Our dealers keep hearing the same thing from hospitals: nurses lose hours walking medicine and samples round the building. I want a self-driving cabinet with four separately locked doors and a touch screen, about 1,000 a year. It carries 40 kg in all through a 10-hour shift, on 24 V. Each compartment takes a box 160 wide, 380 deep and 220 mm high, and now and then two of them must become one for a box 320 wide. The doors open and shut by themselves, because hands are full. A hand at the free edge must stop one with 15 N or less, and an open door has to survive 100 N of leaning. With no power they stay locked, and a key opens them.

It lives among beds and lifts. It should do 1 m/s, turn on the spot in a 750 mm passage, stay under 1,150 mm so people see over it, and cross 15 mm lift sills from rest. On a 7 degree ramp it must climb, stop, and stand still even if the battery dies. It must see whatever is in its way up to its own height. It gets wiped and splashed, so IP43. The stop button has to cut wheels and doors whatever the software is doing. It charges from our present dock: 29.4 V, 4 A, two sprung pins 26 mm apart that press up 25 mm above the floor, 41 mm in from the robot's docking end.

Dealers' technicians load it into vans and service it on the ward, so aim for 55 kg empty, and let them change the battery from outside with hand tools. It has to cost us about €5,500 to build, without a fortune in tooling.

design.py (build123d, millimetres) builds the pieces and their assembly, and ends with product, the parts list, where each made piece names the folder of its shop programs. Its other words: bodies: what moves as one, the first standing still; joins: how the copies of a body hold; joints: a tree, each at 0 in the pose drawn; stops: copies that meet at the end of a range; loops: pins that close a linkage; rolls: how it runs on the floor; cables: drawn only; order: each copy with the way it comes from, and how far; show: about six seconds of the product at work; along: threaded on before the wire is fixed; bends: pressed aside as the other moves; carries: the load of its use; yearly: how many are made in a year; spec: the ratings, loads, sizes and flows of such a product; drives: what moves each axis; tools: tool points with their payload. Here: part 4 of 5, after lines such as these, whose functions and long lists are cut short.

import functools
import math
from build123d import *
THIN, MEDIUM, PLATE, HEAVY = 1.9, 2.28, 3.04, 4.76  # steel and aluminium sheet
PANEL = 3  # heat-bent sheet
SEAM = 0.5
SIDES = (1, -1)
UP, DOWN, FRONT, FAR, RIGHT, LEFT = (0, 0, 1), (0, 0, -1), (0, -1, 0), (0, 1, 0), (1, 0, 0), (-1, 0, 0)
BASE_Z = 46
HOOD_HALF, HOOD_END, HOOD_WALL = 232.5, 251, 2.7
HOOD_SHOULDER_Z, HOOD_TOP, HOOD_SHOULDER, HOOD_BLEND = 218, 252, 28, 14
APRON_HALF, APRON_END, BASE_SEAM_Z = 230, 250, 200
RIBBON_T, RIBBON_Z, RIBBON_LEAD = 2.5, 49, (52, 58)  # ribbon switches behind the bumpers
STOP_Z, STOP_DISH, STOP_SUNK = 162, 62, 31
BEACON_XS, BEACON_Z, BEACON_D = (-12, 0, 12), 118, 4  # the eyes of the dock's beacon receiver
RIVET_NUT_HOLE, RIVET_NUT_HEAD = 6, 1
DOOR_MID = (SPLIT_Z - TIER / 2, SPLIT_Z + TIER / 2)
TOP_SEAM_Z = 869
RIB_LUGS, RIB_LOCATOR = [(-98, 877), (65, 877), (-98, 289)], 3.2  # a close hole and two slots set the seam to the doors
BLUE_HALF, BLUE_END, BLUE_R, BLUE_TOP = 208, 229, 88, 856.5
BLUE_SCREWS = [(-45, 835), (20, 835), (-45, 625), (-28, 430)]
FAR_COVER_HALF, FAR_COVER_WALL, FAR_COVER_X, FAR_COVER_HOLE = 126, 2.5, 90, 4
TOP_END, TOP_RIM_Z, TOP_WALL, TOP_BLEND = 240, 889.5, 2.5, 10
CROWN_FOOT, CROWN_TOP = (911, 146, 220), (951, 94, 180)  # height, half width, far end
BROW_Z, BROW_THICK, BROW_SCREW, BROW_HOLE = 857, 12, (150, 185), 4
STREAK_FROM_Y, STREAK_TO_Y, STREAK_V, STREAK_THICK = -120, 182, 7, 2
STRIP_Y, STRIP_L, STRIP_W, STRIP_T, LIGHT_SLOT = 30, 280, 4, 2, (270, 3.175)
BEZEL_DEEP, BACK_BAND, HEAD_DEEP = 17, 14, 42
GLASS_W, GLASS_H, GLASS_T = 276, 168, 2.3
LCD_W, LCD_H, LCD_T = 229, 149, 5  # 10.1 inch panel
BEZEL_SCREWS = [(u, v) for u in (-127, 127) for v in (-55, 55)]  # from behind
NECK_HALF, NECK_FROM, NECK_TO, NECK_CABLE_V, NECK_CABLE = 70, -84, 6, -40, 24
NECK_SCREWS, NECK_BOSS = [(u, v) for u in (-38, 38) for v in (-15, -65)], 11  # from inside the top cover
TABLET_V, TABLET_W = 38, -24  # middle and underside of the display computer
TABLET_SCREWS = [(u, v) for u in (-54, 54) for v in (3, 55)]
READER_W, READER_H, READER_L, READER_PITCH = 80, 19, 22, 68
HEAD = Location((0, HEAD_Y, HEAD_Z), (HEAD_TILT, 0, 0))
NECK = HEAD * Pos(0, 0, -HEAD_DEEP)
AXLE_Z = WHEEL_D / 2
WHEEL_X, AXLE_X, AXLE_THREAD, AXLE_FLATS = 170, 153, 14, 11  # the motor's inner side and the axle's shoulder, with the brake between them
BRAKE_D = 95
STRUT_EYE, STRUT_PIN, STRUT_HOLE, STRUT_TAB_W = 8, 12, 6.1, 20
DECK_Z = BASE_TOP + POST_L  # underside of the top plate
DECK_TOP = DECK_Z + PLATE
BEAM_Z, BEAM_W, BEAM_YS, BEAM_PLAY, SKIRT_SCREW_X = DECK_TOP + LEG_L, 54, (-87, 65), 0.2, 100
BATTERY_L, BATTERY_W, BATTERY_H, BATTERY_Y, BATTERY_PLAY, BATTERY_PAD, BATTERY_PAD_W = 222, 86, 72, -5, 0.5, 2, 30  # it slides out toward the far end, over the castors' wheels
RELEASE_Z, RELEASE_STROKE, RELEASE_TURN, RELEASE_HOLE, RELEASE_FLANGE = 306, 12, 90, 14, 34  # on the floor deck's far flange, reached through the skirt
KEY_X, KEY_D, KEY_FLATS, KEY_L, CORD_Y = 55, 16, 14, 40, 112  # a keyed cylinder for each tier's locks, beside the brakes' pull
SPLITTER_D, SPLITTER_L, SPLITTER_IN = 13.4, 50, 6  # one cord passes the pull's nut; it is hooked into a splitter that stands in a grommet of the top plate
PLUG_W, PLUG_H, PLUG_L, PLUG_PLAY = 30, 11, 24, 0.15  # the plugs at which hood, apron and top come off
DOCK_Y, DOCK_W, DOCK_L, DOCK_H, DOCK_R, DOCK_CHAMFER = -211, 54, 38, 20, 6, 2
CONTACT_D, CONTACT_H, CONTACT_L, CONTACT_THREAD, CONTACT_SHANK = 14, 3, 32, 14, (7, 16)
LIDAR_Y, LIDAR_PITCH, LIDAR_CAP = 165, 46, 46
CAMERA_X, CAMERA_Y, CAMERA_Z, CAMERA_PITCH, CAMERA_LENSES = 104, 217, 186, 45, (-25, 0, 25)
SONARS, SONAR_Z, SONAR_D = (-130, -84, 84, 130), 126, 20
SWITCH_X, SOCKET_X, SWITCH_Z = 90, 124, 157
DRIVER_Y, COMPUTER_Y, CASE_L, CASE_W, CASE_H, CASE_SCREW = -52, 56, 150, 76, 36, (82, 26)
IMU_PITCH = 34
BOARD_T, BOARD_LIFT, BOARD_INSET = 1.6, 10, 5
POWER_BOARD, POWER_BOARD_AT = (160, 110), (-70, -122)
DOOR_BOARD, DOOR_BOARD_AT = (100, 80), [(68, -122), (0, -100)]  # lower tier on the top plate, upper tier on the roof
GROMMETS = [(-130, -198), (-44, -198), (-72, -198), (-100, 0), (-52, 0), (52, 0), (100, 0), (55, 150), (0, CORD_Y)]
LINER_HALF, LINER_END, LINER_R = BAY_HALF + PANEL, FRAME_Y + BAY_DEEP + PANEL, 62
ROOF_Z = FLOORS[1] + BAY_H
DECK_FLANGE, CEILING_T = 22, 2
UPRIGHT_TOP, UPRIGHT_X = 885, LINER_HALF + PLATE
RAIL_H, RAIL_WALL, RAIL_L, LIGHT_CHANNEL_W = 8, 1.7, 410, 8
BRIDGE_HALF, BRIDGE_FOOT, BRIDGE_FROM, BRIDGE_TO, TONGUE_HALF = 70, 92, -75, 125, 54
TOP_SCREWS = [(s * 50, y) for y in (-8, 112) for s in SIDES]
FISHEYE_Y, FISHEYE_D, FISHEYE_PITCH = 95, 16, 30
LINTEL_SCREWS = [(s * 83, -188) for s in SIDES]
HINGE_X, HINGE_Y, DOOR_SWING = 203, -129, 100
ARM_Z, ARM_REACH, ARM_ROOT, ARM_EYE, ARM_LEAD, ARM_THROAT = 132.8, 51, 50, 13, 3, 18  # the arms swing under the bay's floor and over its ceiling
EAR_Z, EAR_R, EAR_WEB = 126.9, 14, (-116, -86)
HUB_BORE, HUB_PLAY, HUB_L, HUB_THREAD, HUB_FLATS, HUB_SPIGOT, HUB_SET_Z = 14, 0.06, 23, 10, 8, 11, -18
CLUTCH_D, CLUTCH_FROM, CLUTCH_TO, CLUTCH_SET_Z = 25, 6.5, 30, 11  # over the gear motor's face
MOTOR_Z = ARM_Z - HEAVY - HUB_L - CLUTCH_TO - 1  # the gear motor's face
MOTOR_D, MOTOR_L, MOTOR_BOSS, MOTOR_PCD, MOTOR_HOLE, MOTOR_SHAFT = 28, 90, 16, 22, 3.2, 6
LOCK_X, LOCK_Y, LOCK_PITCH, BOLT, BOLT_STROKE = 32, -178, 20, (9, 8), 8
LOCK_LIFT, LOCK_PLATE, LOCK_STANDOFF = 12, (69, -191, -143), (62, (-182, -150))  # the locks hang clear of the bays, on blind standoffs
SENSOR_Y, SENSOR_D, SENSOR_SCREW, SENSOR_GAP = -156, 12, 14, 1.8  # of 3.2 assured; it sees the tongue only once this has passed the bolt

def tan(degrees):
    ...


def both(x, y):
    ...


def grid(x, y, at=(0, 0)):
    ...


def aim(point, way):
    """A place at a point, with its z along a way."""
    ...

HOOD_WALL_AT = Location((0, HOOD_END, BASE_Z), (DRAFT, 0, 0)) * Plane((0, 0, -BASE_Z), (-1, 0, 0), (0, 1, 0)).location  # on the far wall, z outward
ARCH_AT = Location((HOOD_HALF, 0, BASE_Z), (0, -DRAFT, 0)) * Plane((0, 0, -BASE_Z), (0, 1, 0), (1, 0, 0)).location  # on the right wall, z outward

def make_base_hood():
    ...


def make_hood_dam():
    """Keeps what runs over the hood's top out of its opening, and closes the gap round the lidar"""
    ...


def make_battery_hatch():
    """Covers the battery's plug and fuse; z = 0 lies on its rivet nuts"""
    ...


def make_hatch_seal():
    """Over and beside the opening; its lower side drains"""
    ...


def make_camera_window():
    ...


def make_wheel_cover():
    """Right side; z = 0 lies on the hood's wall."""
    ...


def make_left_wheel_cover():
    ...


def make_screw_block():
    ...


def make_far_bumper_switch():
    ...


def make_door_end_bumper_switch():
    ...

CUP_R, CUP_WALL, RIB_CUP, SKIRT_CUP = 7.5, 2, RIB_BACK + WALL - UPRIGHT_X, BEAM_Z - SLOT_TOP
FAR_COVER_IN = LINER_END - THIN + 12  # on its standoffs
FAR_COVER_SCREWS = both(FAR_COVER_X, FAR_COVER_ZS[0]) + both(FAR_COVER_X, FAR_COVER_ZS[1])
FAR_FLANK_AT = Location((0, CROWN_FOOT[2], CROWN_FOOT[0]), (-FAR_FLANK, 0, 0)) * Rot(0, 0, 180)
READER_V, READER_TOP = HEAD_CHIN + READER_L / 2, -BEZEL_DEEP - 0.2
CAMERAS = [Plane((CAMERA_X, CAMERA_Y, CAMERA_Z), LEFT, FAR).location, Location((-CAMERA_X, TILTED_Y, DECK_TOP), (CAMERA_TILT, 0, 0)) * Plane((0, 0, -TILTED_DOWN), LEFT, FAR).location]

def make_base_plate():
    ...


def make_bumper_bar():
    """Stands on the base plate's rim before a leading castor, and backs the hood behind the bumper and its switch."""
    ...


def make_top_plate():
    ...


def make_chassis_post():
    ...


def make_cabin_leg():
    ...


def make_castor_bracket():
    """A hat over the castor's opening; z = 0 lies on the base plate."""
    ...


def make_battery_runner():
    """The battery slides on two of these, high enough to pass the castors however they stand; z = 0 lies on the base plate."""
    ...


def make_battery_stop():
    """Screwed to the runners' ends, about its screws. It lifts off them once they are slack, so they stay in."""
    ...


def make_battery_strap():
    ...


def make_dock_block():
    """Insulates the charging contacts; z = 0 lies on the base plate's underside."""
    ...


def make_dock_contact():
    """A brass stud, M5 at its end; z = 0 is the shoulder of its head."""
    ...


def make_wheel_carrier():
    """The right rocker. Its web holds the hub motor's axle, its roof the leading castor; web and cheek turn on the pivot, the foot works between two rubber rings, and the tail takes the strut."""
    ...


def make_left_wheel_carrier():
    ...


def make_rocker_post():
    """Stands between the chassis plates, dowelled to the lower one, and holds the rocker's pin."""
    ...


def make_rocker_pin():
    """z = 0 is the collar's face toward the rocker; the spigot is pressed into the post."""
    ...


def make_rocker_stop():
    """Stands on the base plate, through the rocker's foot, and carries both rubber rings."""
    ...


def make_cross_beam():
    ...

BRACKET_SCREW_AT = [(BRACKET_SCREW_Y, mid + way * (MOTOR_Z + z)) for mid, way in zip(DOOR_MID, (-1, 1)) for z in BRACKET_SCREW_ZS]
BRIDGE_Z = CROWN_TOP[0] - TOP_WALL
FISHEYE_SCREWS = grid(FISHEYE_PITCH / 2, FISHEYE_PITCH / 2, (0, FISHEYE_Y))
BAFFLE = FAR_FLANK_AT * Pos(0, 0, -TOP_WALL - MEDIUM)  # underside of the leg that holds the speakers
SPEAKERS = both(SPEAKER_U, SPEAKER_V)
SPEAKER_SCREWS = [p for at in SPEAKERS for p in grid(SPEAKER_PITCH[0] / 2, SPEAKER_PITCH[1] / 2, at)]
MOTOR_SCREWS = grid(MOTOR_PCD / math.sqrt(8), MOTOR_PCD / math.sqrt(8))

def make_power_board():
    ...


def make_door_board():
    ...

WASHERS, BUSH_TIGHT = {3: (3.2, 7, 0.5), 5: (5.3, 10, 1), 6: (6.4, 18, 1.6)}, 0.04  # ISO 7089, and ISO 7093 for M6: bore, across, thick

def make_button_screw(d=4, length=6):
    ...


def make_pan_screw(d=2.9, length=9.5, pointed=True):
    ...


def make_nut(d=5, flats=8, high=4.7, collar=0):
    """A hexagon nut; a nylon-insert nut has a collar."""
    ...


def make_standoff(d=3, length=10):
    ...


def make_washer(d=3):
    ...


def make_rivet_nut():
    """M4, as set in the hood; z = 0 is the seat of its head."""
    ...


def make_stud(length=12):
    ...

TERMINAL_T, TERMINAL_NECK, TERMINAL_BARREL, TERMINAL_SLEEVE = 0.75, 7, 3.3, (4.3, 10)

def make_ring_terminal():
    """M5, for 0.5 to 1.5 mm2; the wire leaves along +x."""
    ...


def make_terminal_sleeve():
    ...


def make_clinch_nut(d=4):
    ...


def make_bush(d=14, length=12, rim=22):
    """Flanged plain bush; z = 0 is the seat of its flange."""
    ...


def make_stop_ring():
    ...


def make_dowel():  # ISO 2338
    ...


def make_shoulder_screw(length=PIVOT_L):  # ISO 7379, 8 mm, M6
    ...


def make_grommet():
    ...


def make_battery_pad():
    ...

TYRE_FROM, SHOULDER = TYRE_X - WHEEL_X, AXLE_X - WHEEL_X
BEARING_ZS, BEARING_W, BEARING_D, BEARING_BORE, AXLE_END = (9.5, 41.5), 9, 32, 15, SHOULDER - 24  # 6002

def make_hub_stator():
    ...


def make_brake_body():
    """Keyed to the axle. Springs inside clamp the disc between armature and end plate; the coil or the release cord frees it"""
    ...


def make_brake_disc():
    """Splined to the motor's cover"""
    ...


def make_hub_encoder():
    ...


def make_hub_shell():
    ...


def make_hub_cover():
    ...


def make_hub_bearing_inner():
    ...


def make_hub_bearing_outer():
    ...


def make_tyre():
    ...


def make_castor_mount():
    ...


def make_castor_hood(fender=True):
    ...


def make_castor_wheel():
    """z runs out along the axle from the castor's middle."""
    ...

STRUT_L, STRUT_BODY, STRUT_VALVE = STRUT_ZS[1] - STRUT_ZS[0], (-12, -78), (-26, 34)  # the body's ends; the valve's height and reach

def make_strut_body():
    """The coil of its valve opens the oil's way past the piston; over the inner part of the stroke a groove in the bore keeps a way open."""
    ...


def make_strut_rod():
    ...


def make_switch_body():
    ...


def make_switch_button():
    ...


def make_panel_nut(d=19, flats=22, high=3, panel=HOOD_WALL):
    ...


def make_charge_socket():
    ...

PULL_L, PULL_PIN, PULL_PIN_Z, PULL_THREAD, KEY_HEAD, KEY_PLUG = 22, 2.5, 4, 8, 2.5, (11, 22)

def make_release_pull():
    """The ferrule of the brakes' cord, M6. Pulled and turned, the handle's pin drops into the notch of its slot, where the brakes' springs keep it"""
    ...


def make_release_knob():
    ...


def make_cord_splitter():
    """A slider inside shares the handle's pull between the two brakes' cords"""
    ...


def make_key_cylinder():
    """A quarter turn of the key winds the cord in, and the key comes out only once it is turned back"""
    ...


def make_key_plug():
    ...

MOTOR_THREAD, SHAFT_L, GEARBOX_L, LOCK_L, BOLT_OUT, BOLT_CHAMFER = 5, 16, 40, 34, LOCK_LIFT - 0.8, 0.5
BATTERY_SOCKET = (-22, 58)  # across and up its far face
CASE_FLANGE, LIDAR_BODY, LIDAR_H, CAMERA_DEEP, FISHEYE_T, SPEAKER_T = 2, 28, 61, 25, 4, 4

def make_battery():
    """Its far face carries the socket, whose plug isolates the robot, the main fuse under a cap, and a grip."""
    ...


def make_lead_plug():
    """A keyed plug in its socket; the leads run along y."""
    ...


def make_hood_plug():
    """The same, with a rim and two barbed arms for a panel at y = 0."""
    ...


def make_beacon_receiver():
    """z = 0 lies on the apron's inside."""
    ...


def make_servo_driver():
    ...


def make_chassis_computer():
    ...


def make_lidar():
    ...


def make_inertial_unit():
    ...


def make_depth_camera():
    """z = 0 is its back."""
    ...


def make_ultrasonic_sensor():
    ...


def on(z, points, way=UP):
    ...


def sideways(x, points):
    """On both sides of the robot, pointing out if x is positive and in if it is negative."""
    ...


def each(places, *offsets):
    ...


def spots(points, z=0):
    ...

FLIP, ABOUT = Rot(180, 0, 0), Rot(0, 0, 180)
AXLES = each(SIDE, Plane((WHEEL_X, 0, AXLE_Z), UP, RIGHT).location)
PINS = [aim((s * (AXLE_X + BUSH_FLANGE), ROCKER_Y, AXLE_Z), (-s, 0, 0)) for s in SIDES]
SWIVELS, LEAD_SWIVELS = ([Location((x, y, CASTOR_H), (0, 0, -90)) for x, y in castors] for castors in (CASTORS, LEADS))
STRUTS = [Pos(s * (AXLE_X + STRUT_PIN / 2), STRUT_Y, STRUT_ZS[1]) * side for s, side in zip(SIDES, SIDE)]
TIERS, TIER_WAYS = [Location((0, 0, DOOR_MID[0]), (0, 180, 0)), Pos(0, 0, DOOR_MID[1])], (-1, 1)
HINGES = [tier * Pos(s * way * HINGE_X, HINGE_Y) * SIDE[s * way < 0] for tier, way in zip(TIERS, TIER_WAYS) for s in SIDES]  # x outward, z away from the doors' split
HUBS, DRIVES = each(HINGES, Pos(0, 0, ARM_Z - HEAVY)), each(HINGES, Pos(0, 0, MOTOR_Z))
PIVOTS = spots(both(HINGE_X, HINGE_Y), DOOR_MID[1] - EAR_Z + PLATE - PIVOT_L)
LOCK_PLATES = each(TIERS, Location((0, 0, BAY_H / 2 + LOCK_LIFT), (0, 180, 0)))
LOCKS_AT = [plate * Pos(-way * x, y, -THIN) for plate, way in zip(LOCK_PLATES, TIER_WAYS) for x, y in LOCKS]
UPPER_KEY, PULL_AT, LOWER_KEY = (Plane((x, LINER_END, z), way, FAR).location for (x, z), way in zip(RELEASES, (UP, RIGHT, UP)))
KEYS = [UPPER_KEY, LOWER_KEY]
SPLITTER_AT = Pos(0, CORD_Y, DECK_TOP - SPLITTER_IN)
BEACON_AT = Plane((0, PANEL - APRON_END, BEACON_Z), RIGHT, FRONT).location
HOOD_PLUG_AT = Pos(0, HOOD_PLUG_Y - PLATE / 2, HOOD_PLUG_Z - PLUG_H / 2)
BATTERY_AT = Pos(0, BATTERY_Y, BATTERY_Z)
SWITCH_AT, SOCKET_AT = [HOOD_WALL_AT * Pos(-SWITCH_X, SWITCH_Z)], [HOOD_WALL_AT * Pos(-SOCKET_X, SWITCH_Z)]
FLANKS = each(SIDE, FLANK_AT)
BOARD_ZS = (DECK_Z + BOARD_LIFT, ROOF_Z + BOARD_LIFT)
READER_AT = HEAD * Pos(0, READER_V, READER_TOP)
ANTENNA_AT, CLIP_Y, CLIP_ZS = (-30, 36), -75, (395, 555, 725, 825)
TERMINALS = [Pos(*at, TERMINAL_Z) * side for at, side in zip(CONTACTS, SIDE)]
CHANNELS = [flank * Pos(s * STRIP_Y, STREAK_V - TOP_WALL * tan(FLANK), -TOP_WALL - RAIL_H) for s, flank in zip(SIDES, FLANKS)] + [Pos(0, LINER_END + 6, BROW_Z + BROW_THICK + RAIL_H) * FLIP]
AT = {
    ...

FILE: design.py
    "Hub bush": on(DOOR_MID[0] - EAR_Z + PLATE, both(HINGE_X, HINGE_Y)) + on(DOOR_MID[1] + EAR_Z, both(HINGE_X, HINGE_Y)),
    "Thrust washer": on(DOOR_MID[0] + ARM_Z, both(HINGE_X, HINGE_Y)), "Hub nut": each(HUBS, Pos(0, 0, HEAVY)),
    "Set screw": [place * aim((MOTOR_SHAFT / 2 + 4.5, 0, z), RIGHT) for places, z in ((HUBS, HUB_SET_Z), (DRIVES, CLUTCH_SET_Z)) for place in places],
    "Door bush": each(HINGES, Pos(0, 0, HEAVY - ARM_Z)), "Pivot nut": each(PIVOTS, FLIP),
    "Motor screw": each(DRIVES, *spots(MOTOR_SCREWS, PLATE)),
    "Right motor bracket": each(TIERS, Pos(HINGE_X, HINGE_Y, MOTOR_Z)), "Left motor bracket": each(TIERS, Pos(-HINGE_X, HINGE_Y, MOTOR_Z)),
    "Motor bracket screw": sideways(UPRIGHT_X + 2 * PLATE, BRACKET_SCREW_AT),
    "Cable clip": [Location((s * UPRIGHT_X, CLIP_Y, z), (0, 90 - 90 * s, 0)) for s in SIDES for z in CLIP_ZS],
    "Blue panel screw": sideways(PANEL - BLUE_HALF, BLUE_SCREWS), "Rib washer": sideways(UPRIGHT_X + CUP_WALL, RIB_LUGS),
    "Rib screw, nylon patch": sideways(UPRIGHT_X + CUP_WALL + WASHERS[3][2], RIB_LUGS),
    "Cover standoff": [aim((-u, LINER_END - THIN, z), FAR) for u, z in FAR_COVER_SCREWS],
    "Far cover screw": [aim((-u, FAR_COVER_IN + FAR_COVER_WALL, z), FAR) for u, z in FAR_COVER_SCREWS],
    "Lintel standoff": on(ROOF_Z, LINTEL_SCREWS), "Lintel screw": on(TOP_SEAM_Z - SEAM, LINTEL_SCREWS),
    "Brow standoff": on(ROOF_Z, both(*BROW_SCREW)), "Brow screw": on(BROW_Z + BROW_THICK, both(*BROW_SCREW)),
    "Clinch nut": on(BRIDGE_Z - MEDIUM, TOP_SCREWS, DOWN),
    "Fisheye screw": on(BRIDGE_Z - MEDIUM - FISHEYE_T, FISHEYE_SCREWS, DOWN),
    "Speaker": each([BAFFLE], *spots(SPEAKERS)), "Speaker screw": each([BAFFLE], *each(spots(SPEAKER_SCREWS, -SPEAKER_T), FLIP)),
    "Light guide": [FLANKS[0], FLANKS[1] * Location((0, 0, STREAK_THICK), (0, 180, 0))],
    "Light channel": CHANNELS, "Light strip": each(CHANNELS, Pos(0, 0, RAIL_WALL)), "Speaker membrane": each([FAR_FLANK_AT], *spots(SPEAKERS, -TOP_WALL)),
    "Antenna": [flank * Pos(s * ANTENNA_AT[0], ANTENNA_AT[1], -TOP_WALL) * FLIP for s, flank in zip(SIDES, FLANKS)],
    "Top cover screw": on(CROWN_TOP[0], TOP_SCREWS), "Neck screw": each([NECK], *each(spots(NECK_SCREWS, -TOP_WALL), FLIP)),
    "Computer screw": each([HEAD], *spots(TABLET_SCREWS, TABLET_W + BOARD_T)), "Bezel screw": each([HEAD], *each(spots(BEZEL_SCREWS, -BEZEL_DEEP - CUP_WALL), FLIP)),
    "Reader screw": each([READER_AT], *each(spots(both(READER_PITCH / 2, 0), -3), FLIP)),
}


# ---------------------------------------------------------------- pieces
WHITE, BLUE, BLACK, RUBBER, ZINC = "#dededb plastic", "#6f7df2 plastic", "black plastic", "black rubber", "zinc steel"
HUB_MOTOR = "brushless hub servo motor 24 V 150 W, 8 N m, 17.5 N m peak, with encoder, spring-applied 8 N m brake (9 W, cord release), 6002 bearings and 170 mm tyre"
DOOR_MOTOR = "planetary gear motor 28 mm, 24 V, 264:1, 22 rpm, 1.5 N m, encoder"
CLUTCH = "friction slip clutch 25 mm, 2 N m, 6 mm bore and shaft"
LOCK = "solenoid deadbolt 24 V 8 W, IP65, square bolt, stroke 8, sprung shut and deadlocked, with bolt switch and cord release"
PULL = "twist-lock T-handle pull M6, stroke 12, with Bowden cord"
KEY = "key cylinder M16, quarter turn, key held when turned, with Bowden cord, stroke 8"
STRUT = "lockable hydraulic damper 22 x 105, stroke 32, 1 N s/mm open, with bypass groove over the inner 18 and 24 V 3 W valve that shuts without current, holds 1 kN"
CASTOR = "hooded swivel castor with two 100 mm wheels, soft round tread, 60 mm plate, 100 kg"
LEAD_CASTOR = "swivel castor with two 100 mm wheels, soft round tread, 60 mm plate, 100 kg"
STOP = "emergency stop button 22 mm, 40 mm head, twist release, 2 NC"
SWITCH = "stainless latching power switch for a 19 mm hole, 24 V 5 A"
SOCKET = "charging socket for a 5.5 x 2.5 plug, M12, 30 V 5 A"
BUSH = "flanged plain bush 14 x 16 x 12, flange 22, plastic"
TERMINAL = "crimp ring terminal M5, red, 0.5-1.5 mm2"
RIBBON = "self-adhesive ribbon switch 15 x 2.5, 3 N, with 8k2 end resistor"
PLUG = "keyed plug and socket, 24 ways, 5 A"


def made(folder, material, finish, **more):
    return {"folder": folder, "material": material, "finish": finish, **more}


def bought(name, *facts, **more):
    return {"bought": name, **dict(zip(("material", "finish", "grams"), facts)), **more}


def thread(d, pitch, start, end, male=False):
    return {"male": male, "d": d, "pitch": pitch, "from": list(start), "to": list(end)}


def tapped(d, centres, deep):
    return [thread(d, 0.5, (x, y, 0), (x, y, deep)) for x, y in centres]


PIECES = {
    "Base plate": made("base_plate", "mild steel S235", ZINC),
    "Castor bracket": made("castor_bracket", "mild steel S235", ZINC),
    "Castor mount": bought(CASTOR, "zinc steel", ZINC, 116),
    "Castor hood": bought(CASTOR, "PA6", BLACK, 85),
    "Castor wheel": bought(CASTOR, "PA6", BLACK, 72),
    "Castor stud": bought("STUD M5x12"),
    "Leading castor mount": bought(LEAD_CASTOR, "zinc steel", ZINC, 116),
    "Leading castor fork": bought(LEAD_CASTOR, "PA6", BLACK, 75),
    "Leading castor wheel": bought(LEAD_CASTOR, "PA6", BLACK, 72),
    "Leading castor stud": bought("STUD M5x15"),
    "Castor nut": bought("ISO7040 M5"),
    "Castor bracket screw": bought("ISO7380 M4x8"),
    "Dock block": made("dock_block", "acetal (POM)", BLACK),
    "Dock contact": made("dock_contact", "brass C360", "nickel", threads=[thread(5, 0.8, (0, 0, CONTACT_L), (0, 0, CONTACT_L - CONTACT_THREAD), True)]),
    "Contact washer": bought("ISO7089 M5"),
    "Contact nut": bought("ISO4032 M5"),
    "Ring terminal": bought(TERMINAL, "copper, tinned", "tin", 0.51),
    "Terminal sleeve": bought(TERMINAL, "pvc", "red plastic", 0.08),
    "Terminal nut": bought("ISO7040 M5"),
    "Dock screw": bought("TAPPING 4.2x19"),
    "Chassis post": made("chassis_post", "aluminium 6061-T6", "aluminium"),
    "Base screw": bought("ISO7380 M6x16"),
    "Wheel carrier": made("wheel_carrier", "structural steel S355", ZINC),  # both rockers are of the cold-forming grade S355MC, which bends at one thickness
    "Left wheel carrier": made("left_wheel_carrier", "structural steel S355", ZINC),
    "Rocker bush": bought(BUSH, "filled pa6 with solid lubricant", "dark grey plastic", 1.1),
    "Rocker post": made("rocker_post", "aluminium 6061-T6", "aluminium"),
    "Dowel": bought("ISO2338 5x12"),
    "Strut body": bought(STRUT, "steel and copper", "black paint", 150),
    "Strut rod": bought(STRUT, "steel", "chrome", 40),
    "Strut screw": bought("shoulder screw 8 x 12, M6, ISO 7379, 12.9", "alloy steel 12.9", "blackened steel", 11.9, threads=[thread(6, 1, (0, 0, -2.6), (0, 0, -11), True)]),
    "Strut nut": bought("ISO4035 M6"),
    "Bumper bar": made("bumper_bar", "aluminium 6061-T6", "aluminium"),
    "Bumper bar screw": bought("ISO7380 M4x20"),
    "Rocker pin": made("rocker_pin", "stainless steel 303", "stainless steel"),
    "Rocker washer": bought("large washer 6.4 x 18 x 1.6, ISO 7093", "mild steel", ZINC, 2.8),
    "Rocker screw": bought("ISO7380 M6x12"),
    "Hub motor stator": bought(HUB_MOTOR, "steel and copper", "steel", 1630, threads=[thread(AXLE_THREAD, 1.5, (0, 0, SHOULDER - 2), (0, 0, AXLE_END), True)]),
    "Hub brake": bought(HUB_MOTOR, "steel and copper", "black paint", 600),
    "Hub brake disc": bought(HUB_MOTOR, "aluminium with friction linings", "dark grey paint", 45),
    "Hub motor encoder": bought(HUB_MOTOR, "FR4", "green plastic", 25),
    "Hub bearing inner ring": bought(HUB_MOTOR, "bearing steel", "steel", 12),
    "Hub bearing outer ring": bought(HUB_MOTOR, "bearing steel", "steel", 18),
    "Hub motor rotor": bought(HUB_MOTOR, "aluminium, steel and magnets", "black paint", 1200),
    "Hub motor cover": bought(HUB_MOTOR, "aluminium", "black paint", 150),
    "Tyre": bought(HUB_MOTOR, "rubber", RUBBER, 400),
    "Axle nut": bought("ISO10511 M14x1.5"),
    "Rocker stop": made("rocker_stop", "aluminium 6061-T6", "aluminium"),
    "Stop ring": bought("rubber washer 9.6 x 25.4 x 5, NBR", "rubber NBR", RUBBER, 2.6),
    "Battery runner": made("battery_runner", "aluminium 6061-T6", "aluminium"),
    "Runner screw": bought("ISO7380 M5x12"),
    "Battery stop": made("battery_stop", "aluminium 5052-H32", "aluminium"),
    "Battery stop screw": bought("ISO7380 M5x12"),
    "Battery hatch": made("battery_hatch", "aluminium 5052-H32", "#dededb paint"),
    "Hatch seal": bought("self-adhesive soft EPDM foam tape 6 x 1.5, 8 kPa", "foam", "dark grey rubber", 0.5),
    "Rivet nut": bought("blind rivet nut M4, flat head, sheet 0.5-3, steel", "mild steel", ZINC, 1.38, set=True, threads=[thread(4, 0.7, (0, 0, -4.2), (0, 0, -8.7))]),
    "Battery": bought("lithium battery pack 24 V 15 Ah, IP66, with protection board, thermistor and 30 A fuse", "ABS", BLACK, 3000),
    "Battery pad": bought("self-adhesive EPDM foam tape 30 x 3", "foam", RUBBER, 1),
    "Battery strap": made("battery_strap", "mild steel S235", ZINC),
    "Strap screw": bought("ISO7380 M4x6"),
    "Hatch screw": bought("ISO7380 M4x12"),
    "Release pull": bought(PULL, "brass", "nickel", 15, threads=[thread(6, 1, (0, 0, 0), (0, 0, -PULL_THREAD), True)]),
    "Release knob": bought(PULL, "PA6 on a steel stem", "yellow plastic", 11),
    "Release nut": bought("CLINCH M6"),
    "Cord splitter": bought("in-line Bowden splitter, one cord to two, stroke 15", "aluminium", "aluminium", 12),
    "Key cylinder": bought(KEY, "zinc", "chrome", 38, threads=[thread(KEY_D, 1, (0, 0, 0), (0, 0, -12), True)]),
    "Key plug": bought(KEY, "brass", "nickel", 15),
    "Key cylinder nut": bought(KEY, "brass", "nickel", 3, threads=[thread(KEY_D, 1, (0, 0, -THIN), (0, 0, -THIN - 3))]),
    "Hood plug": bought(PLUG + ", snaps into a 3 mm panel", "PA6", BLACK, 10),
    "Lead plug": bought(PLUG + ", self-adhesive", "PA6", BLACK, 10),
    "Top plate": made("top_plate", "mild steel S235", ZINC),
    "Top plate screw": bought("ISO7380 M6x16"),
    "Cabin leg": made("cabin_leg", "aluminium 6061-T6", "aluminium"),
    "Leg screw": bought("ISO7380 M6x16"),
    "Grommet": bought("rubber grommet for a 20 mm hole, 20 x 13, 3 mm panel", "rubber", RUBBER, 2.2, flexible=True),
    "Board standoff": bought("STANDOFF M3x10"),
    "Sill standoff": bought("STANDOFF M4x8"),
    "Power board": made("power_board", "FR4", "green plastic"),
    "Door board": made("door_board", "FR4", "green plastic"),
    "Board screw": bought("ISO7380 M3x6"),
    "Servo driver": bought("dual servo driver for hub motors, 24 V, 2 x 15 A, CAN", "aluminium", "black paint", 450),
    "Chassis computer": bought("fanless navigation computer 12 V 15 W", "aluminium", "aluminium", 600),
    "Case screw, thread lock": bought("ISO7380 M3x5"),
    "Lidar": bought("lidar scanner 360 degrees, 40 m, 12 V 2.5 W", "PC", BLACK, 200, threads=tapped(3, grid(LIDAR_PITCH / 2, LIDAR_PITCH / 2), 7)),
    "Lidar screw": bought("ISO7380 M3x8"),
    "Inertial unit": bought("six-axis inertial sensor module 5 V 0.3 W", "aluminium", "black paint", 25),
    "Inertial unit screw": bought("ISO7380 M3x5"),
    "Depth camera": bought("depth camera 72 x 50 degrees, USB 5 V 2 W", "aluminium", "black paint", 75, threads=tapped(3, both(CAMERA_PITCH / 2, 0), 6)),
    "Camera screw": bought("ISO7380 M3x8"),
    "Base hood": made("base_hood", "ABS", WHITE),
    "Hood dam": made("hood_dam", "rubber EPDM", RUBBER),
    "Far bumper switch": bought(RIBBON + ", 680 long", "rubber", RUBBER, 35),
    "Door end bumper switch": bought(RIBBON + ", 700 long", "rubber", RUBBER, 35),
    "Beacon receiver": bought("infrared docking beacon receiver, three eyes, 3.3 V 0.02 W", "PC", BLACK, 8),
    "Wheel cover": made("wheel_cover", "ABS", WHITE),
    "Left wheel cover": made("left_wheel_cover", "ABS", WHITE),
    "Wheel cover screw": bought("TAPPING 2.9x9.5"),
    "Screw block": made("screw_block", "ABS", WHITE),
    "Camera window": made("camera_window", "acrylic", "clear"),
    "Power switch": bought(SWITCH, "stainless steel 304", "stainless steel", 22, threads=[thread(19, 1, (0, 0, 0), (0, 0, -16), True)]),
    "Power switch button": bought(SWITCH, "stainless steel 304", "stainless steel", 3.6),
    "Power switch nut": bought(SWITCH, "brass", "nickel", 4.2, threads=[thread(19, 1, (0, 0, -HOOD_WALL), (0, 0, -HOOD_WALL - 3))]),
    "Charging socket": bought(SOCKET, "PA6", BLACK, 2.6, threads=[thread(12, 1, (0, 0, 0), (0, 0, -14), True)]),
    "Charging socket nut": bought(SOCKET, "brass", "nickel", 2.1, threads=[thread(12, 1, (0, 0, -HOOD_WALL), (0, 0, -HOOD_WALL - 4.3))]),
    "Ultrasonic sensor": bought("ultrasonic sensor in a rubber sleeve, RS485, 5 V 0.1 W", "rubber", WHITE, 12),
    "Cross beam": made("cross_beam", "galvanised steel DX51D", ZINC),
    "Floor deck": made("floor_deck", "structural steel S355", "light grey paint"),
    "Middle deck": made("middle_deck", "structural steel S355", "light grey paint"),
    "Roof deck": made("roof_deck", "aluminium 5052-H32", "light grey paint"),
    "Ceiling": made("ceiling", "ABS", WHITE),
    "Ceiling bead": bought("elastic MS polymer adhesive with 0.5 mm spacer grains", "rubber", "white rubber", 0.3),
    "Bay liner": made("bay_liner", "ABS", WHITE),
    "Front upright": made("front_upright", "mild steel S235", ZINC),
    "Rear upright": made("rear_upright", "mild steel S235", ZINC),
    "Beam rivet": bought("blind rivet 4 x 12, steel, dome head", "mild steel", ZINC, 1.7, set=True),
    "Frame rivet": bought("blind rivet 4 x 10, steel, dome head", "mild steel", ZINC, 1.5, set=True),
    "Liner screw, nylon patch": bought("ISO7380 M3x6"),
    "Cable clip": bought("self-adhesive cable clip, 14 mm bundle", "PA6", "white plastic", 1),
    "Divider rail": made("divider_rail", "PVC", WHITE),
    "Rail tape": bought("double-sided acrylic foam tape 10 x 0.5", "foam", "white rubber", 1.5),
    "Divider": made("divider", "ABS", WHITE),
    "Door seal": bought("self-adhesive soft EPDM foam tape 8 x 6, 8 kPa", "foam", "dark grey rubber", 1),
    "Pile strip": bought("self-adhesive pile weatherstrip with centre fin, 4.7 x 4", "felt of PP pile", "dark grey plastic", 1.5),
    "Seam flap": bought("self-adhesive silicone flap seal 16 x 0.8", "silicone", "dark grey rubber", 3.6, flexible=True),
    "Drain hose": bought("silicone hose 7 x 10", "silicone", "white rubber", 12),
    "Skirt": made("skirt", "ABS", WHITE),
    "Skirt screw": bought("TAPPING 3.5x9.5"),
    "Cabin screw": bought("ISO7380 M6x16"),
    "Hole plug": bought("hole plug 13 mm, flat head 16.5, panel 0.8 to 3.2", "PA6", "light grey plastic", 0.7),
    "Lock standoff": bought("self-clinching blind standoff M4 x 12, closed flush head", "steel", ZINC, 2.9, threads=[thread(4, 0.7, (0, 0, LOCK_LIFT), (0, 0, LOCK_LIFT - 8))]),
    "Lock plate": made("lock_plate", "galvanised steel DX51D", ZINC),
    "Lock plate screw": bought("ISO7380 M4x8"),
    "Lock body": bought(LOCK, "steel and copper", ZINC, 120, threads=tapped(3, both(LOCK_PITCH / 2, 0), -7)),
    "Lock bolt": bought(LOCK, "stainless steel", "stainless steel", 10),
    "Door sensor": bought("inductive proximity sensor 12 mm, 4 mm range on all metals, 24 V, NPN", "PBT", "orange plastic", 12, threads=tapped(3, [(SENSOR_SCREW, 0)], -7)),
    "Lock screw": bought("ISO7380 M3x6"),
    "Right door frame": made("right_door_frame", "aluminium 5052-H32", "aluminium"),
    "Left door frame": made("left_door_frame", "aluminium 5052-H32", "aluminium"),
    "Door skin A": made("door_skin_a", "ABS", WHITE),
    "Door skin B": made("door_skin_b", "ABS", WHITE),
    "Skin screw": bought("TAPPING 2.9x11"),
    "Hinge bracket A": made("hinge_bracket_a", "mild steel S235", ZINC),
    "Hinge bracket B": made("hinge_bracket_b", "mild steel S235", ZINC),
    "Hinge screw": bought("ISO7380 M4x6"),
    "Door stop": bought("ISO4762 M4x6"),
    "Hub bush": bought("flanged plain bush 14 x 16 x 5, flange 22, plastic", "filled pa6 with solid lubricant", "dark grey plastic", 0.6),
    "Thrust washer": bought("thrust washer 8 x 18 x 1, plastic", "filled pa6 with solid lubricant", "dark grey plastic", 0.3),
    "Door hub": made("door_hub", "free-cutting steel 11SMnPb30", ZINC, threads=[thread(HUB_THREAD, 1.5, (0, 0, HUB_SPIGOT), (0, 0, 2.25), True)]),
    "Hub nut": bought("ISO4035 M10"),
    "Set screw": bought("ISO4026 M4x5"),
    "Door bush": bought("flanged plain bush 8 x 10 x 5.5, flange 15, plastic", "filled pa6 with solid lubricant", "dark grey plastic", 0.35),
    "Pivot screw": bought("shoulder screw 8 x 20, M6, ISO 7379, 12.9", "alloy steel 12.9", "blackened steel", 15, threads=[thread(6, 1, (0, 0, -2.6), (0, 0, -11), True)]),
    "Pivot nut": bought("ISO7040 M6"),
    "Door motor": bought(DOOR_MOTOR, "steel", "steel", 190, threads=tapped(3, MOTOR_SCREWS, -MOTOR_THREAD)),
    "Door motor shaft": bought(DOOR_MOTOR, "steel C45", "steel", 5),
    "Clutch input": bought(CLUTCH, "steel", "steel", 25, threads=[thread(4, 0.7, (MOTOR_SHAFT / 2, 0, CLUTCH_SET_Z), (8, 0, CLUTCH_SET_Z))]),
    "Clutch output": bought(CLUTCH, "steel", "steel", 25),
    "Right motor bracket": made("right_motor_bracket", "mild steel S235", ZINC),
    "Left motor bracket": made("left_motor_bracket", "mild steel S235", ZINC),
    "Motor screw": bought("ISO7380 M3x6"),
    "Motor bracket screw": bought("ISO7380 M3x6"),
    "Side rib": made("side_rib", "ABS", WHITE),
    "Left side rib": made("left_side_rib", "ABS", WHITE),
    "Blue panel": made("blue_panel", "acrylic", BLUE),
    "Left blue panel": made("left_blue_panel", "acrylic", BLUE),
    "Blue panel screw": bought("TAPPING 2.9x9.5"),
    "Rib washer": bought("ISO7089 M3"),
    "Rib screw, nylon patch": bought("ISO7380 M3x6"),
    "Cover standoff": bought("STANDOFF M3x12"),
    "Far cover": made("far_cover", "ABS", WHITE),
    "Far cover screw": bought("ISO7380 M3x8"),
    "Sill": made("sill", "ABS", WHITE),
    "Sill screw": bought("ISO7380 M4x8"),
    "Sill end screw": bought("TAPPING 4.2x19"),
    "Base apron": made("base_apron", "ABS", WHITE),
    "Stop bezel": made("stop_bezel", "ABS", WHITE),
    "Emergency stop body": bought(STOP, "PA6", BLACK, 14, threads=[thread(22, 1.5, (0, 0, -13), (0, 0, -0.5), True)]),
    "Emergency stop head": bought(STOP, "PA6", "#a81c20 plastic", 14),
    "Emergency stop nut": bought(STOP, "PA6", "grey plastic", 4, threads=[thread(22, 1.5, (0, 0, -8), (0, 0, -2))]),
    "Emergency stop contacts": bought(STOP, "PA6", "grey plastic", 28),
    "Far bumper": made("far_bumper", "rubber EPDM", RUBBER),
    "Door end bumper": made("door_end_bumper", "rubber EPDM", RUBBER),
    "Shell screw": bought("TAPPING 4.2x19"),
    "Bumper screw": bought("ISO7380 M4x8"),
    "Lintel standoff": bought("STANDOFF M3x25"),
    "Lintel": made("lintel", "ABS", WHITE),
    "Lintel screw": bought("ISO7380 M3x8"),
    "Brow standoff": bought("STANDOFF M3x16"),
    "Brow": made("brow", "acrylic", BLUE),
    "Brow screw": bought("ISO7380 M3x16"),
    "Head bridge": made("head_bridge", "galvanised steel DX51D", ZINC),
    "Bridge rivet": bought("blind rivet 4 x 8, steel, dome head", "mild steel", ZINC, 1.3, set=True),
    "Clinch nut": bought("CLINCH M4"),
    "Fisheye camera": bought("fisheye camera 215 degrees, 1280 x 720, USB 5 V 1 W", "aluminium", BLACK, 25),
    "Fisheye screw": bought("ISO7045 M2x6"),
    "Fisheye seal": bought("EPDM foam washer 16 x 24 x 3.2", "foam", RUBBER, 0.2),
    "Speaker": bought("oval loudspeaker 70 x 40, 8 ohm, 15 W", "steel and ferrite", "black paint", 110),
    "Speaker screw": bought("ISO7045 M2x6"),
    "Top cover": made("top_cover", "ABS", WHITE),
    "Light guide": made("light_guide", "acrylic", BLUE),
    "Light channel": made("light_channel", "PVC", WHITE),
    "Light strip": bought("self-adhesive blue COB LED strip 24 V 1 W, 4 x 280", "silicone", "white plastic", 3),
    "Speaker membrane": bought("self-adhesive acoustic vent membrane 55 x 27, IP54", "PET", BLACK, 0.3),
    "Antenna": bought("self-adhesive antenna for 2.4 and 5 GHz and 4G", "PET", BLACK, 2),
    "Top cover screw": bought("ISO7380 M4x8"),
    "Head back": made("head_back", "ABS", WHITE),
    "Neck screw": bought("TAPPING 3.5x13"),
    "Display computer": bought("Android display computer 12 V 6 W with radios and amplifier", "FR4", "green plastic", 130),
    "Computer screw": bought("TAPPING 2.9x9.5"),
    "Head bezel": made("head_bezel", "ABS", WHITE),
    "Code reader": bought("code reader module, USB 5 V 1 W", "PC", BLACK, 35),
    "Reader screw": bought("TAPPING 2.9x9.5"),
    "Bezel screw": bought("TAPPING 2.9x9.5"),
    "Touch panel": bought("touch screen 10.1 inch, 1280 x 800, 5 V 3 W, with cover glass and foam tape", "glass", "#2b2b2d plastic", 520),
}

# ---------------------------------------------------------------- cables
POWER_PLUGS = {"battery": (-59, -42.5), "drive": (36, -42.5), "right brake": (68, -30), "left brake": (56, -30), "doors": (-2, 1.8), "dock": (-61, 18), "apron": (73, -10), "socket": (-51, 46),
               "hood": (-34, 46), "head": (-19, 46), "computer": (33, 46)}
DOOR_PLUGS = {"bus in": (-30, 34), "bus out": (-9, 34), "lights": (12, 34), "right motor": (43, 6), "left motor": (-43, 6), "right lock": (11, -33), "left lock": (-11, -33),
              "right sensor": (28, -33), "left sensor": (-28, -33)}
LANE_Y, LANE_XS, MOTOR_LANE = -70.5, (192, 199), (195, -78)  # in the angle of each front upright
CASE_BOTTOM, UNDER_HOOD, UNDER_BEAMS, OVER_ROOF = DECK_Z - CASE_H - 4, HOOD_TOP - 7, BEAM_Z - 5, ROOF_Z + DECK_FLANGE + 10


def lead(d, *corners, moving=None, finish=RUBBER):
    """A cable along straight runs with round bends; its last run may ride on a moving body."""
    ps = [Vector(c) for c in corners]
    ways, runs = zip(*(((b - a).normalized(), (b - a).length) for a, b in zip(ps, ps[1:])))
    through = [(ps[0], ways[0])]
    for k in range(1, len(ps) - 1):
        room = min(runs[k - 1] * (0.48 if k > 1 else 0.95), runs[k] * (0.48 if k < len(ps) - 2 else 0.95))
        back = min(room, max(4.5 * d * tan(ways[k - 1].get_angle(ways[k]) / 2), 2 * d))
        through += [(ps[k] - ways[k - 1] * back, ways[k - 1]), (ps[k] + ways[k] * back, ways[k])]
    through.append((ps[-1], ways[-1]))
    bodies = ["frame"] * (len(through) - 2) + [moving or "frame"] * 2
    return {"d": d, "finish": finish, "through": [[body, [round(v, 2) for v in p], [round(v, 3) for v in way]] for body, (p, way) in zip(bodies, through)]}


def rise(point, z):
    """A point, and the one plumb over or under it at a height."""
    return [point, (point[0], point[1], z)]


def power(name, z, dy=0):
    return rise((POWER_BOARD_AT[0] + POWER_PLUGS[name][0], POWER_BOARD_AT[1] + POWER_PLUGS[name][1] + dy, BOARD_ZS[0] + BOARD_T), z)


def doors(tier, name, z):
    return rise((DOOR_BOARD_AT[tier][0] + DOOR_PLUGS[name][0], DOOR_BOARD_AT[tier][1] + DOOR_PLUGS[name][1], BOARD_ZS[tier] + BOARD_T), z)


def grommet(k, z0, z1, dx=0, dy=0):
    return rise((GROMMETS[k][0] + dx, GROMMETS[k][1] + dy, z0), z1)


def computer(x, dy, z):
    return rise((x, COMPUTER_Y + dy, CASE_BOTTOM), z)[::-1]

def driver(x, dy, z):
    return rise((x, DRIVER_Y + dy, CASE_BOTTOM - 2), z)[::-1]


def point(place, *xyz):
    return tuple((place * Pos(*xyz)).position)


def neck(u):
    """From under the neck up into the head, to the display computer's sockets."""
    return [point(HEAD, u, v, w) for v, w in ((NECK_CABLE_V, -HEAD_DEEP - 42), (NECK_CABLE_V, TABLET_W + 6.5), (TABLET_V - 40, TABLET_W + 6.5))]


def plug(place, x, way, run):
    """A run along a plug's axis that ends on one of its two faces."""
    return [point(place, x, way * (PLUG_L / 2 + y), PLUG_H / 2) for y in (run, 0)]


def to_hood_plug(s):
    """Up beside the battery's way, and in to the plug behind the hatch."""
    end = plug(HOOD_PLUG_AT, s * 8, 1, 14.5)
    return [(s * 51, *end[0][1:]), *end]


def to_apron_plug():
    """The end of a loop that lets the apron stand 190 off while it is plugged."""
    end = plug(AT["Lead plug"][0], 0, 1, 55)
    return [(*end[0][:2], 138), *end]


def to_top_plug(x):
    end = plug(AT["Lead plug"][1], x, -1, 30)
    return [(*end[0][:2], OVER_ROOF + 10), *end]


def key_cord(place):
    """From a key cylinder forward, under the rear beam."""
    x = math.copysign(SKIRT_SCREW_X - 19, place.position.X)
    return [point(place, 0, 0, -KEY_L), point(place, 0, 0, -KEY_L - 20), (x, 110, UNDER_BEAMS), (x, 25, UNDER_BEAMS)]


def door_leads(s, name):
    """Motor, lock and sensor leads of one side, in both tiers."""
    x, y, low, k = s * MOTOR_LANE[0], MOTOR_LANE[1], 254 if s > 0 else 272, s < 0
    motors = [[point(DRIVES[n], 0, 0, -MOTOR_L - w) for w in (26, 4)] for n in (k, k + 2)]
    start = doors(0, name + " motor", low)
    return [lead(4, *start, (x, start[0][1], low), (x, y, low), (x, y, motors[0][0][2]), *motors[0]),
            lead(4, *doors(1, name + " motor", OVER_ROOF), (s * 150, y, OVER_ROOF), (x, y, OVER_ROOF), (x, y, motors[1][0][2]), *motors[1]),
            lead(3, *doors(0, name + " lock", 256), *rise(point(LOCKS_AT[k], 0, 0, -LOCK_L), 256)[::-1]),
            lead(3, *doors(0, name + " sensor", 268), *rise(point(AT["Door sensor"][k], 0, 0, -10), 268)[::-1]),
            lead(3, *doors(1, name + " lock", 882), (s * LOCK_X, LOCK_Y + 34, 882), (s * LOCK_X, LOCK_Y + 12, 882)),
            lead(3, *doors(1, name + " sensor", 877), *rise(point(AT["Door sensor"][3 - k], 0, 0, -10), 877)[::-1])]


def side_leads(s, name, k):
    """Hub motor, brake, strut, depth camera, speaker and antenna leads of one side, and the brake's release cord."""
    brake = lambda y, z: rise((s * (AXLE_X + WHEEL_X) / 2, y, AXLE_Z + BRAKE_D / 2 + 6), z)[::-1]
    antenna, carrier = AT["Antenna"][k], name + " carrier"
    return [lead(6, *driver(s * 55, 10, 146)[::-1], (s * 104, 0, 146), (s * 104, 0, AXLE_Z), point(AXLES[k], 0, 0, AXLE_END + 10), moving=carrier),
            lead(3, *power(name + " brake", 256), *grommet(1, 256, 192, s * 2, 3.5), (GROMMETS[1][0], -160, 192), (s * 100, -160, 192), (s * 100, -6, 180), *brake(-6, 180), moving=carrier),
            lead(3, *power(name + " brake", 250), *grommet(1, 250, 198, s * 4, 0), (GROMMETS[1][0], -150, 198), (s * 100, -150, 198),
                 *[point(STRUTS[k], -STRUT_VALVE[1] - x, 0, STRUT_VALVE[0]) for x in (22, 0)], moving=name + " strut"),
            lead(4, *rise(point(SPLITTER_AT, s * 2.2, 0, 0), 180), (s * 115, CORD_Y, 180), *brake(6, 180), moving=carrier, finish=CORD),
            lead(4, *[point(CAMERAS[k], s * 38, 0, w) for w in (0, -30)], (s * 64, 120, 152), *computer(s * 64, 22, 152)),
            lead(3, *[point(AT["Speaker"][1 - k], 0, 0, w) for w in (-27, -48)], (s * 20, BRIDGE_FROM - 15, 900), *to_top_plug(s * 2 - 9)),
            lead(1.5, point(antenna, 0, 0, 1), point(antenna, 0, 0, 14), (s * 88, BRIDGE_FROM - 18, 905), *neck(s * 7))]


STRIPS, CORD, CORES = AT["Light strip"], "grey rubber", ((1, "red rubber"), (-1, RUBBER))
# Rails: the pack gives 24 V (29.4 V full) through its 30 A fuse and its plug, both behind the hatch, to the shunt of the power board; the power switch wakes the board.
#   24 V drives, 24 A peak: two 30 A relays in series -> servo driver -> each hub motor (phases, Hall sensors and encoder in one lead, 15 A peak). The first relay closes
#     on 22 ohm, which charges the driver (1.3 A at most), and then the second bridges it. The controller reads the voltage behind each, and will not start on a welded contact.
#   Stop button: each of its two contacts lies in the coil of one relay, and feeds the gate of one of two transistors that lie in series with the doors' switch: either cuts
#     wheels and doors, whatever the controller does. The second feeds the brakes (0.4 A each) and the struts' valves (0.13 A each, on the same plugs) too.
#   Valves: a switch of their own opens them for travel. It lets them shut from the crest to the foot of a falling ramp, while the motors brake, and whenever the brakes close.
#   Brakes: a switch of the power board opens them for travel, and holds them, like the valves, at half the voltage. They so close at every standstill, stop, fault or flat battery:
#   24 V doors, 10 A blade fuse, switch, and plugs for 6.3 A at most: power board -> lower door board -> upper door board, with RS485. Each board has two bridges for
#     its gear motors (0.4 A, 1.2 A peak; encoder in the same lead; without current a hand slips their clutches), two switches for its locks (0.35 A; bolt switch
#     in the same lead), two inputs for its proximity sensors, and one switch for the light strips. Without current the bolts stay thrown, and a key draws each tier's.
#   12 V 3 A -> chassis computer, 1.9 A (lidar; inertial unit, depth cameras and ultrasonic sensors on its 5 V; CAN to the servo driver).
#   12 V 3 A -> display computer, 2.4 A with both speakers at 9 W (touch screen, code reader, fisheye camera, antennas; Ethernet to the chassis computer).
#   Both bumper switches and the beacon receiver go to the power board's controller, which drops the relays on a touch.
#   Charge, 29.4 V 4 A: dock contacts or socket -> diodes on the power board -> battery.
CABLES = [  # only the plugs that part the shells from the frame are drawn
    *[lead(4, *[point(BATTERY_AT, -BATTERY_SOCKET[0], BATTERY_L / 2 + y, BATTERY_SOCKET[1] + 2.2 * s) for y in (8, 36)], point(BATTERY_AT, -60, BATTERY_L / 2 + 36, BATTERY_SOCKET[1] + 2.2 * s),
           point(BATTERY_AT, -60, -BATTERY_L / 2, BATTERY_SOCKET[1] + 2.2 * s), *grommet(0, 150, 260, 2.2 * s), *power("battery", 260, 3.6 * s)[::-1], finish=colour) for s, colour in CORES],
    *[lead(4, *power("drive", 262, 3.6 * s), *grommet(1, 262, 146, 2.2 * s, -2), *driver(2.2 * s - 58, -10, 146), finish=colour) for s, colour in CORES],
    *[lead(3, point(place, TERMINAL_NECK + TERMINAL_SLEEVE[1], 0, TERMINAL_BARREL / 2), *rise(point(place, 42, 0, TERMINAL_BARREL / 2), 95), *grommet(2, 125, 266, -3, 2 * s),
           *power("dock", 266)[::-1], finish=colour) for (s, colour), place in zip(CORES, TERMINALS)],
    lead(4, *rise((5, -182, STOP_Z - 19), 115), (20, -212, 115), (75, -212, 115), *to_apron_plug()),
    lead(3, *[point(BEACON_AT, 15, 0, w) for w in (-10, -32)], (80, -215, BEACON_Z), *to_apron_plug()),
    lead(2.5, *[(RIBBON_LEAD[0], y - APRON_END, RIBBON_LEAD[1]) for y in (0, 14)], (RIBBON_LEAD[0], 14 - APRON_END, 105), *to_apron_plug()),
    lead(5, *plug(AT["Lead plug"][0], 0, -1, 30)[::-1], (-35, -180, 178), *grommet(2, 178, 258, 2.5), *power("apron", 258)[::-1]),
    *[lead(d, point(place, 0, 0, w), (place.position.X, 196, SWITCH_Z), (51, 196, SWITCH_Z), *to_hood_plug(1)) for d, place, w in ((4, SOCKET_AT[0], -18), (3, SWITCH_AT[0], -36))],
    *[lead(3, point(place, 0, 0, -16), point(place, 0, 0, -34), (math.copysign(51, place.position.X), 215, SONAR_Z), *to_hood_plug(math.copysign(1, place.position.X))) for place in AT["Ultrasonic sensor"]],
    lead(2.5, *[point(HOOD_WALL_AT, -RIBBON_LEAD[0], RIBBON_LEAD[1], w) for w in (0, -13)], *to_hood_plug(1)),
    *[lead(4, *plug(HOOD_PLUG_AT, dx - 6, -1, 30)[::-1], (dx - 100, 125, 185), *grommet(3, 185, UNDER_HOOD, dx), *power(name, UNDER_HOOD)[::-1]) for name, dx in (("socket", -3), ("hood", 3))],
    lead(3, *plug(HOOD_PLUG_AT, 6, -1, 30)[::-1], (52, 125, 172), (52, 105, 158), *computer(52, 22, 158)),
    lead(5, *power("computer", UNDER_HOOD), *grommet(4, UNDER_HOOD, 152), *computer(-54, -16, 152)),
    lead(4, *computer(60, -22, 156)[::-1], *driver(60, -10, 156)),
    lead(4, (30, GROMMETS[7][1], DECK_TOP + 18), *grommet(7, DECK_TOP + 18, 156), *computer(58, 22, 156)),
    lead(3, (IMU_PITCH / 2 - 5, 0, DECK_TOP + 9), *grommet(5, DECK_TOP + 9, 160), *computer(52, -20, 160)),
    lead(5, *power("doors", 260), *doors(0, "bus in", 260)[::-1]),
    lead(5, *doors(0, "bus out", 266), (10, LANE_Y, 266), (-LANE_XS[1], LANE_Y, 266), (-LANE_XS[1], LANE_Y, OVER_ROOF), (-150, LANE_Y, OVER_ROOF), (-75, -92, OVER_ROOF), *doors(1, "bus in", OVER_ROOF)[::-1]),
    lead(4, *power("head", 256), (LANE_XS[1], LANE_Y, 256), (LANE_XS[1], LANE_Y, OVER_ROOF + 10), *to_top_plug(2)),
    lead(5, *computer(60, -8, 150)[::-1], *grommet(6, 150, UNDER_HOOD - 2), (125, LANE_Y, UNDER_HOOD - 2), (LANE_XS[0], LANE_Y, UNDER_HOOD - 2), (LANE_XS[0], LANE_Y, OVER_ROOF + 10), *to_top_plug(9), finish="blue rubber"),
    *door_leads(1, "right"), *door_leads(-1, "left"), *side_leads(1, "right", 0), *side_leads(-1, "left", 1),
    lead(4, point(PULL_AT, 0, 0, -PULL_THREAD), *rise(point(SPLITTER_AT, 0, 0, SPLITTER_L), RELEASE_Z)[::-1], finish=CORD),
    lead(4, *key_cord(UPPER_KEY), (-LANE_XS[0], -40, UNDER_BEAMS), (-LANE_XS[0], LANE_Y, UNDER_BEAMS), (-LANE_XS[0], LANE_Y, 880), (-150, LANE_Y, 880),
         *[point(LOCKS_AT[3], x, 0, -25) for x in (85, 15)], finish=CORD),
    lead(4, *key_cord(LOWER_KEY), (135, -50, UNDER_BEAMS), (135, -125, UNDER_BEAMS), *[point(LOCKS_AT[0], x, 0, -25) for x in (85, 15)], finish=CORD),
    *[lead(4, *[point(plate, s * (LOCK_X - 15), LOCK_Y, -THIN - 25) for s in SIDES], finish=CORD) for plate in LOCK_PLATES],  # on to the tier's other lock
    lead(3, *rise((0, FISHEYE_Y, BRIDGE_Z - MEDIUM - 12), 905), (0, BRIDGE_FROM - 15, 900), *to_top_plug(-4)),
    lead(2.5, *doors(1, "lights", 885), (40, BRIDGE_FROM - 15, 885), *to_top_plug(-13)),
    lead(8, *plug(AT["Lead plug"][1], -4, 1, 110)[::-1], (168, 92, 856), (168, -125, 884), *neck(0)),  # its loop lets the top be held 200 high while it is plugged
    lead(2.5, *plug(AT["Lead plug"][1], 10, 1, 150)[::-1], (135, 145, 880), (140, 186, 884), *[point(STRIPS[0], STRIP_L / 2 + x, 0, 1) for x in (14, 0)]),
    lead(2.5, *[point(STRIPS[k], s * (STRIP_L / 2 + x), 0, 1) for k, s, x in ((0, -1, 0), (0, -1, 18), (1, 1, 18), (1, 1, 0))]),
    lead(2.5, *doors(1, "lights", 880), (12, 150, 880), (165, 205, 880), *[point(STRIPS[2], STRIP_L / 2 + x, 0, 1) for x in (25, 0)]),
    lead(0.5, *[point(HEAD, 0, v, w) for v, w in ((23, -GLASS_T - LCD_T - 2), (23, TABLET_W + 12), (60, TABLET_W + 12), (60, TABLET_W + 9))], finish="orange plastic"),
    lead(3, *[point(HEAD, 20, v, TABLET_W + 3) for v in (READER_V + READER_L / 2, TABLET_V - 40)]),
]

if __name__ == "__main__":
    assembly = Compound(children=[
        Location() * make_base_plate(),  # Base plate-1
        *(AT["Castor bracket"] * make_castor_bracket()),  # Castor bracket
        *(SWIVELS * make_castor_mount()),  # Castor mount
        *(SWIVELS * make_castor_hood()),  # Castor hood
        *(AT["Castor wheel"] * make_castor_wheel()),  # Castor wheel
        *(AT["Castor stud"] * make_stud()),  # Castor stud
        *(LEAD_SWIVELS * make_castor_mount()),  # Leading castor mount
        *(LEAD_SWIVELS * make_castor_hood(False)),  # Leading castor fork
        *(AT["Leading castor wheel"] * make_castor_wheel()),  # Leading castor wheel
        *(AT["Leading castor stud"] * make_stud(15)),  # Leading castor stud
        *(AT["Castor nut"] * make_nut(5, 8, 6.2, 1.8)),  # Castor nut
        *(AT["Castor bracket screw"] * make_button_screw(4, 8)),  # Castor bracket screw
        Location((0, DOCK_Y, BASE_Z)) * make_dock_block(),  # Dock block-1
        *(AT["Dock contact"] * make_dock_contact()),  # Dock contact
        *(AT["Contact washer"] * make_washer(5)),  # Contact washer
        *(AT["Contact nut"] * make_nut(5, 8, 4.7)),  # Contact nut
        *(TERMINALS * make_ring_terminal()),  # Ring terminal
        *(TERMINALS * make_terminal_sleeve()),  # Terminal sleeve
        *(AT["Terminal nut"] * make_nut(5, 8, 6.2, 1.8)),  # Terminal nut
        *(AT["Dock screw"] * make_pan_screw(4.2, 19)),  # Dock screw
        *(AT["Chassis post"] * make_chassis_post()),  # Chassis post
        *(AT["Base screw"] * make_button_screw(6, 16)),  # Base screw
        Location() * make_wheel_carrier(),  # Wheel carrier-1
        Location() * make_left_wheel_carrier(),  # Left wheel carrier-1
        *(AT["Rocker bush"] * make_bush(14, 12, 22)),  # Rocker bush
        *(AT["Rocker post"] * make_rocker_post()),  # Rocker post
        *(AT["Dowel"] * make_dowel()),  # Dowel
        *(STRUTS * make_strut_body()),  # Strut body
        *(STRUTS * make_strut_rod()),  # Strut rod
        *(AT["Strut screw"] * make_shoulder_screw(STRUT_PIN)),  # Strut screw
        *(AT["Strut nut"] * make_nut(6, 10, 3)),  # Strut nut
        *(AT["Bumper bar"] * make_bumper_bar()),  # Bumper bar
        *(AT["Bumper bar screw"] * make_button_screw(4, 20)),  # Bumper bar screw
        *(PINS * make_rocker_pin()),  # Rocker pin
        *(AT["Rocker washer"] * make_washer(6)),  # Rocker washer
        *(AT["Rocker screw"] * make_button_screw(6, 12)),  # Rocker screw
        *(AXLES * make_hub_stator()),  # Hub motor stator
        *(AXLES * make_brake_body()),  # Hub brake
        *(AXLES * make_brake_disc()),  # Hub brake disc
        *(AXLES * make_hub_encoder()),  # Hub motor encoder
        *(AT["Hub bearing"] * make_hub_bearing_inner()),  # Hub bearing inner ring
        *(AT["Hub bearing"] * make_hub_bearing_outer()),  # Hub bearing outer ring
        *(AXLES * make_hub_shell()),  # Hub motor rotor
        *(AXLES * make_hub_cover()),  # Hub motor cover
        *(AXLES * make_tyre()),  # Tyre
        *(AT["Axle nut"] * make_nut(14, 21, 17, 4.2)),  # Axle nut
        *(AT["Rocker stop"] * make_rocker_stop()),  # Rocker stop
        *(AT["Stop ring"] * make_stop_ring()),  # Stop ring
        *(AT["Battery runner"] * make_battery_runner()),  # Battery runner
        *(AT["Runner screw"] * make_button_screw(5, 12)),  # Runner screw
        *(AT["Battery stop"] * make_battery_stop()),  # Battery stop
        *(AT["Battery stop screw"] * make_button_screw(5, 12)),  # Battery stop screw
        HOOD_WALL_AT * Pos(0, 0, RIVET_NUT_HEAD) * make_battery_hatch(),  # Battery hatch-1
        HOOD_WALL_AT * make_hatch_seal(),  # Hatch seal-1
        *(AT["Rivet nut"] * make_rivet_nut()),  # Rivet nut
        BATTERY_AT * make_battery(),  # Battery-1
        *(AT["Battery pad"] * make_battery_pad()),  # Battery pad
        *(AT["Battery strap"] * make_battery_strap()),  # Battery strap
        *(AT["Strap screw"] * make_button_screw(4, 6)),  # Strap screw
        *(AT["Hatch screw"] * make_button_screw(4, 12)),  # Hatch screw
        PULL_AT * make_release_pull(),  # Release pull-1
        PULL_AT * make_release_knob(),  # Release knob-1
        PULL_AT * Pos(0, 0, -THIN) * FLIP * make_clinch_nut(6),  # Release nut-1
        SPLITTER_AT * make_cord_splitter(),  # Cord splitter-1
        *(KEYS * make_key_cylinder()),  # Key cylinder
        *(KEYS * make_key_plug()),  # Key plug
        *(KEYS * make_panel_nut(KEY_D, 19, 3, THIN)),  # Key cylinder nut
        HOOD_PLUG_AT * make_hood_plug(),  # Hood plug-1
        *(AT["Lead plug"] * make_lead_plug()),  # Lead plug
        Location() * make_top_plate(),  # Top plate-1
        *(AT["Top plate screw"] * make_button_screw(6, 16)),  # Top plate screw
        *(AT["Cabin leg"] * make_cabin_leg()),  # Cabin leg
        *(AT["Leg screw"] * make_button_screw(6, 16)),  # Leg screw
        *(AT["Grommet"] * make_grommet()),  # Grommet
        *(AT["Board standoff"] * make_standoff(3, 10)),  # Board standoff
        *(AT["Sill standoff"] * make_standoff(4, 8)),  # Sill standoff
        Location((*POWER_BOARD_AT, BOARD_ZS[0])) * make_power_board(),  # Power board-1
        *(AT["Door board"] * make_door_board()),  # Door board
        *(AT["Board screw"] * make_button_screw(3, 6)),  # Board screw
        Location((0, DRIVER_Y, DECK_Z)) * make_servo_driver(),  # Servo driver-1
        Location((0, COMPUTER_Y, DECK_Z)) * make_chassis_computer(),  # Chassis computer-1
        *(AT["Case screw, thread lock"] * make_button_screw(3, 5)),  # Case screw, thread lock
        Location((0, LIDAR_Y, DECK_TOP)) * make_lidar(),  # Lidar-1
        *(AT["Lidar screw"] * make_button_screw(3, 8)),  # Lidar screw
        Location((0, 0, DECK_TOP)) * make_inertial_unit(),  # Inertial unit-1
        *(AT["Inertial unit screw"] * make_button_screw(3, 5)),  # Inertial unit screw
        *(AT["Depth camera"] * make_depth_camera()),  # Depth camera
        *(AT["Camera screw"] * make_button_screw(3, 8)),  # Camera screw
        Location() * make_base_hood(),  # Base hood-1
        Location() * make_hood_dam(),  # Hood dam-1
        Location() * make_far_bumper_switch(),  # Far bumper switch-1
        ABOUT * make_door_end_bumper_switch(),  # Door end bumper switch-1
        BEACON_AT * make_beacon_receiver(),  # Beacon receiver-1
        ARCH_AT * make_wheel_cover(),  # Wheel cover-1
        ABOUT * ARCH_AT * make_left_wheel_cover(),  # Left wheel cover-1
        *(AT["Wheel cover screw"] * make_pan_screw(2.9, 9.5)),  # Wheel cover screw
        *(AT["Screw block"] * make_screw_block()),  # Screw block
        *(AT["Camera window"] * make_camera_window()),  # Camera window
        *(SWITCH_AT * make_switch_body()),  # Power switch
        *(SWITCH_AT * make_switch_button()),  # Power switch button
        *(SWITCH_AT * make_panel_nut(19, 22, 3)),  # Power switch nut
        *(SOCKET_AT * make_charge_socket()),  # Charging socket
        *(SOCKET_AT * make_panel_nut(12, 14, 4.3)),  # Charging socket nut
        *(AT["Ultrasonic sensor"] * make_ultrasonic_sensor()),  # Ultrasonic sensor
        *(AT["Cross beam"] * make_cross_beam()),  # Cross beam
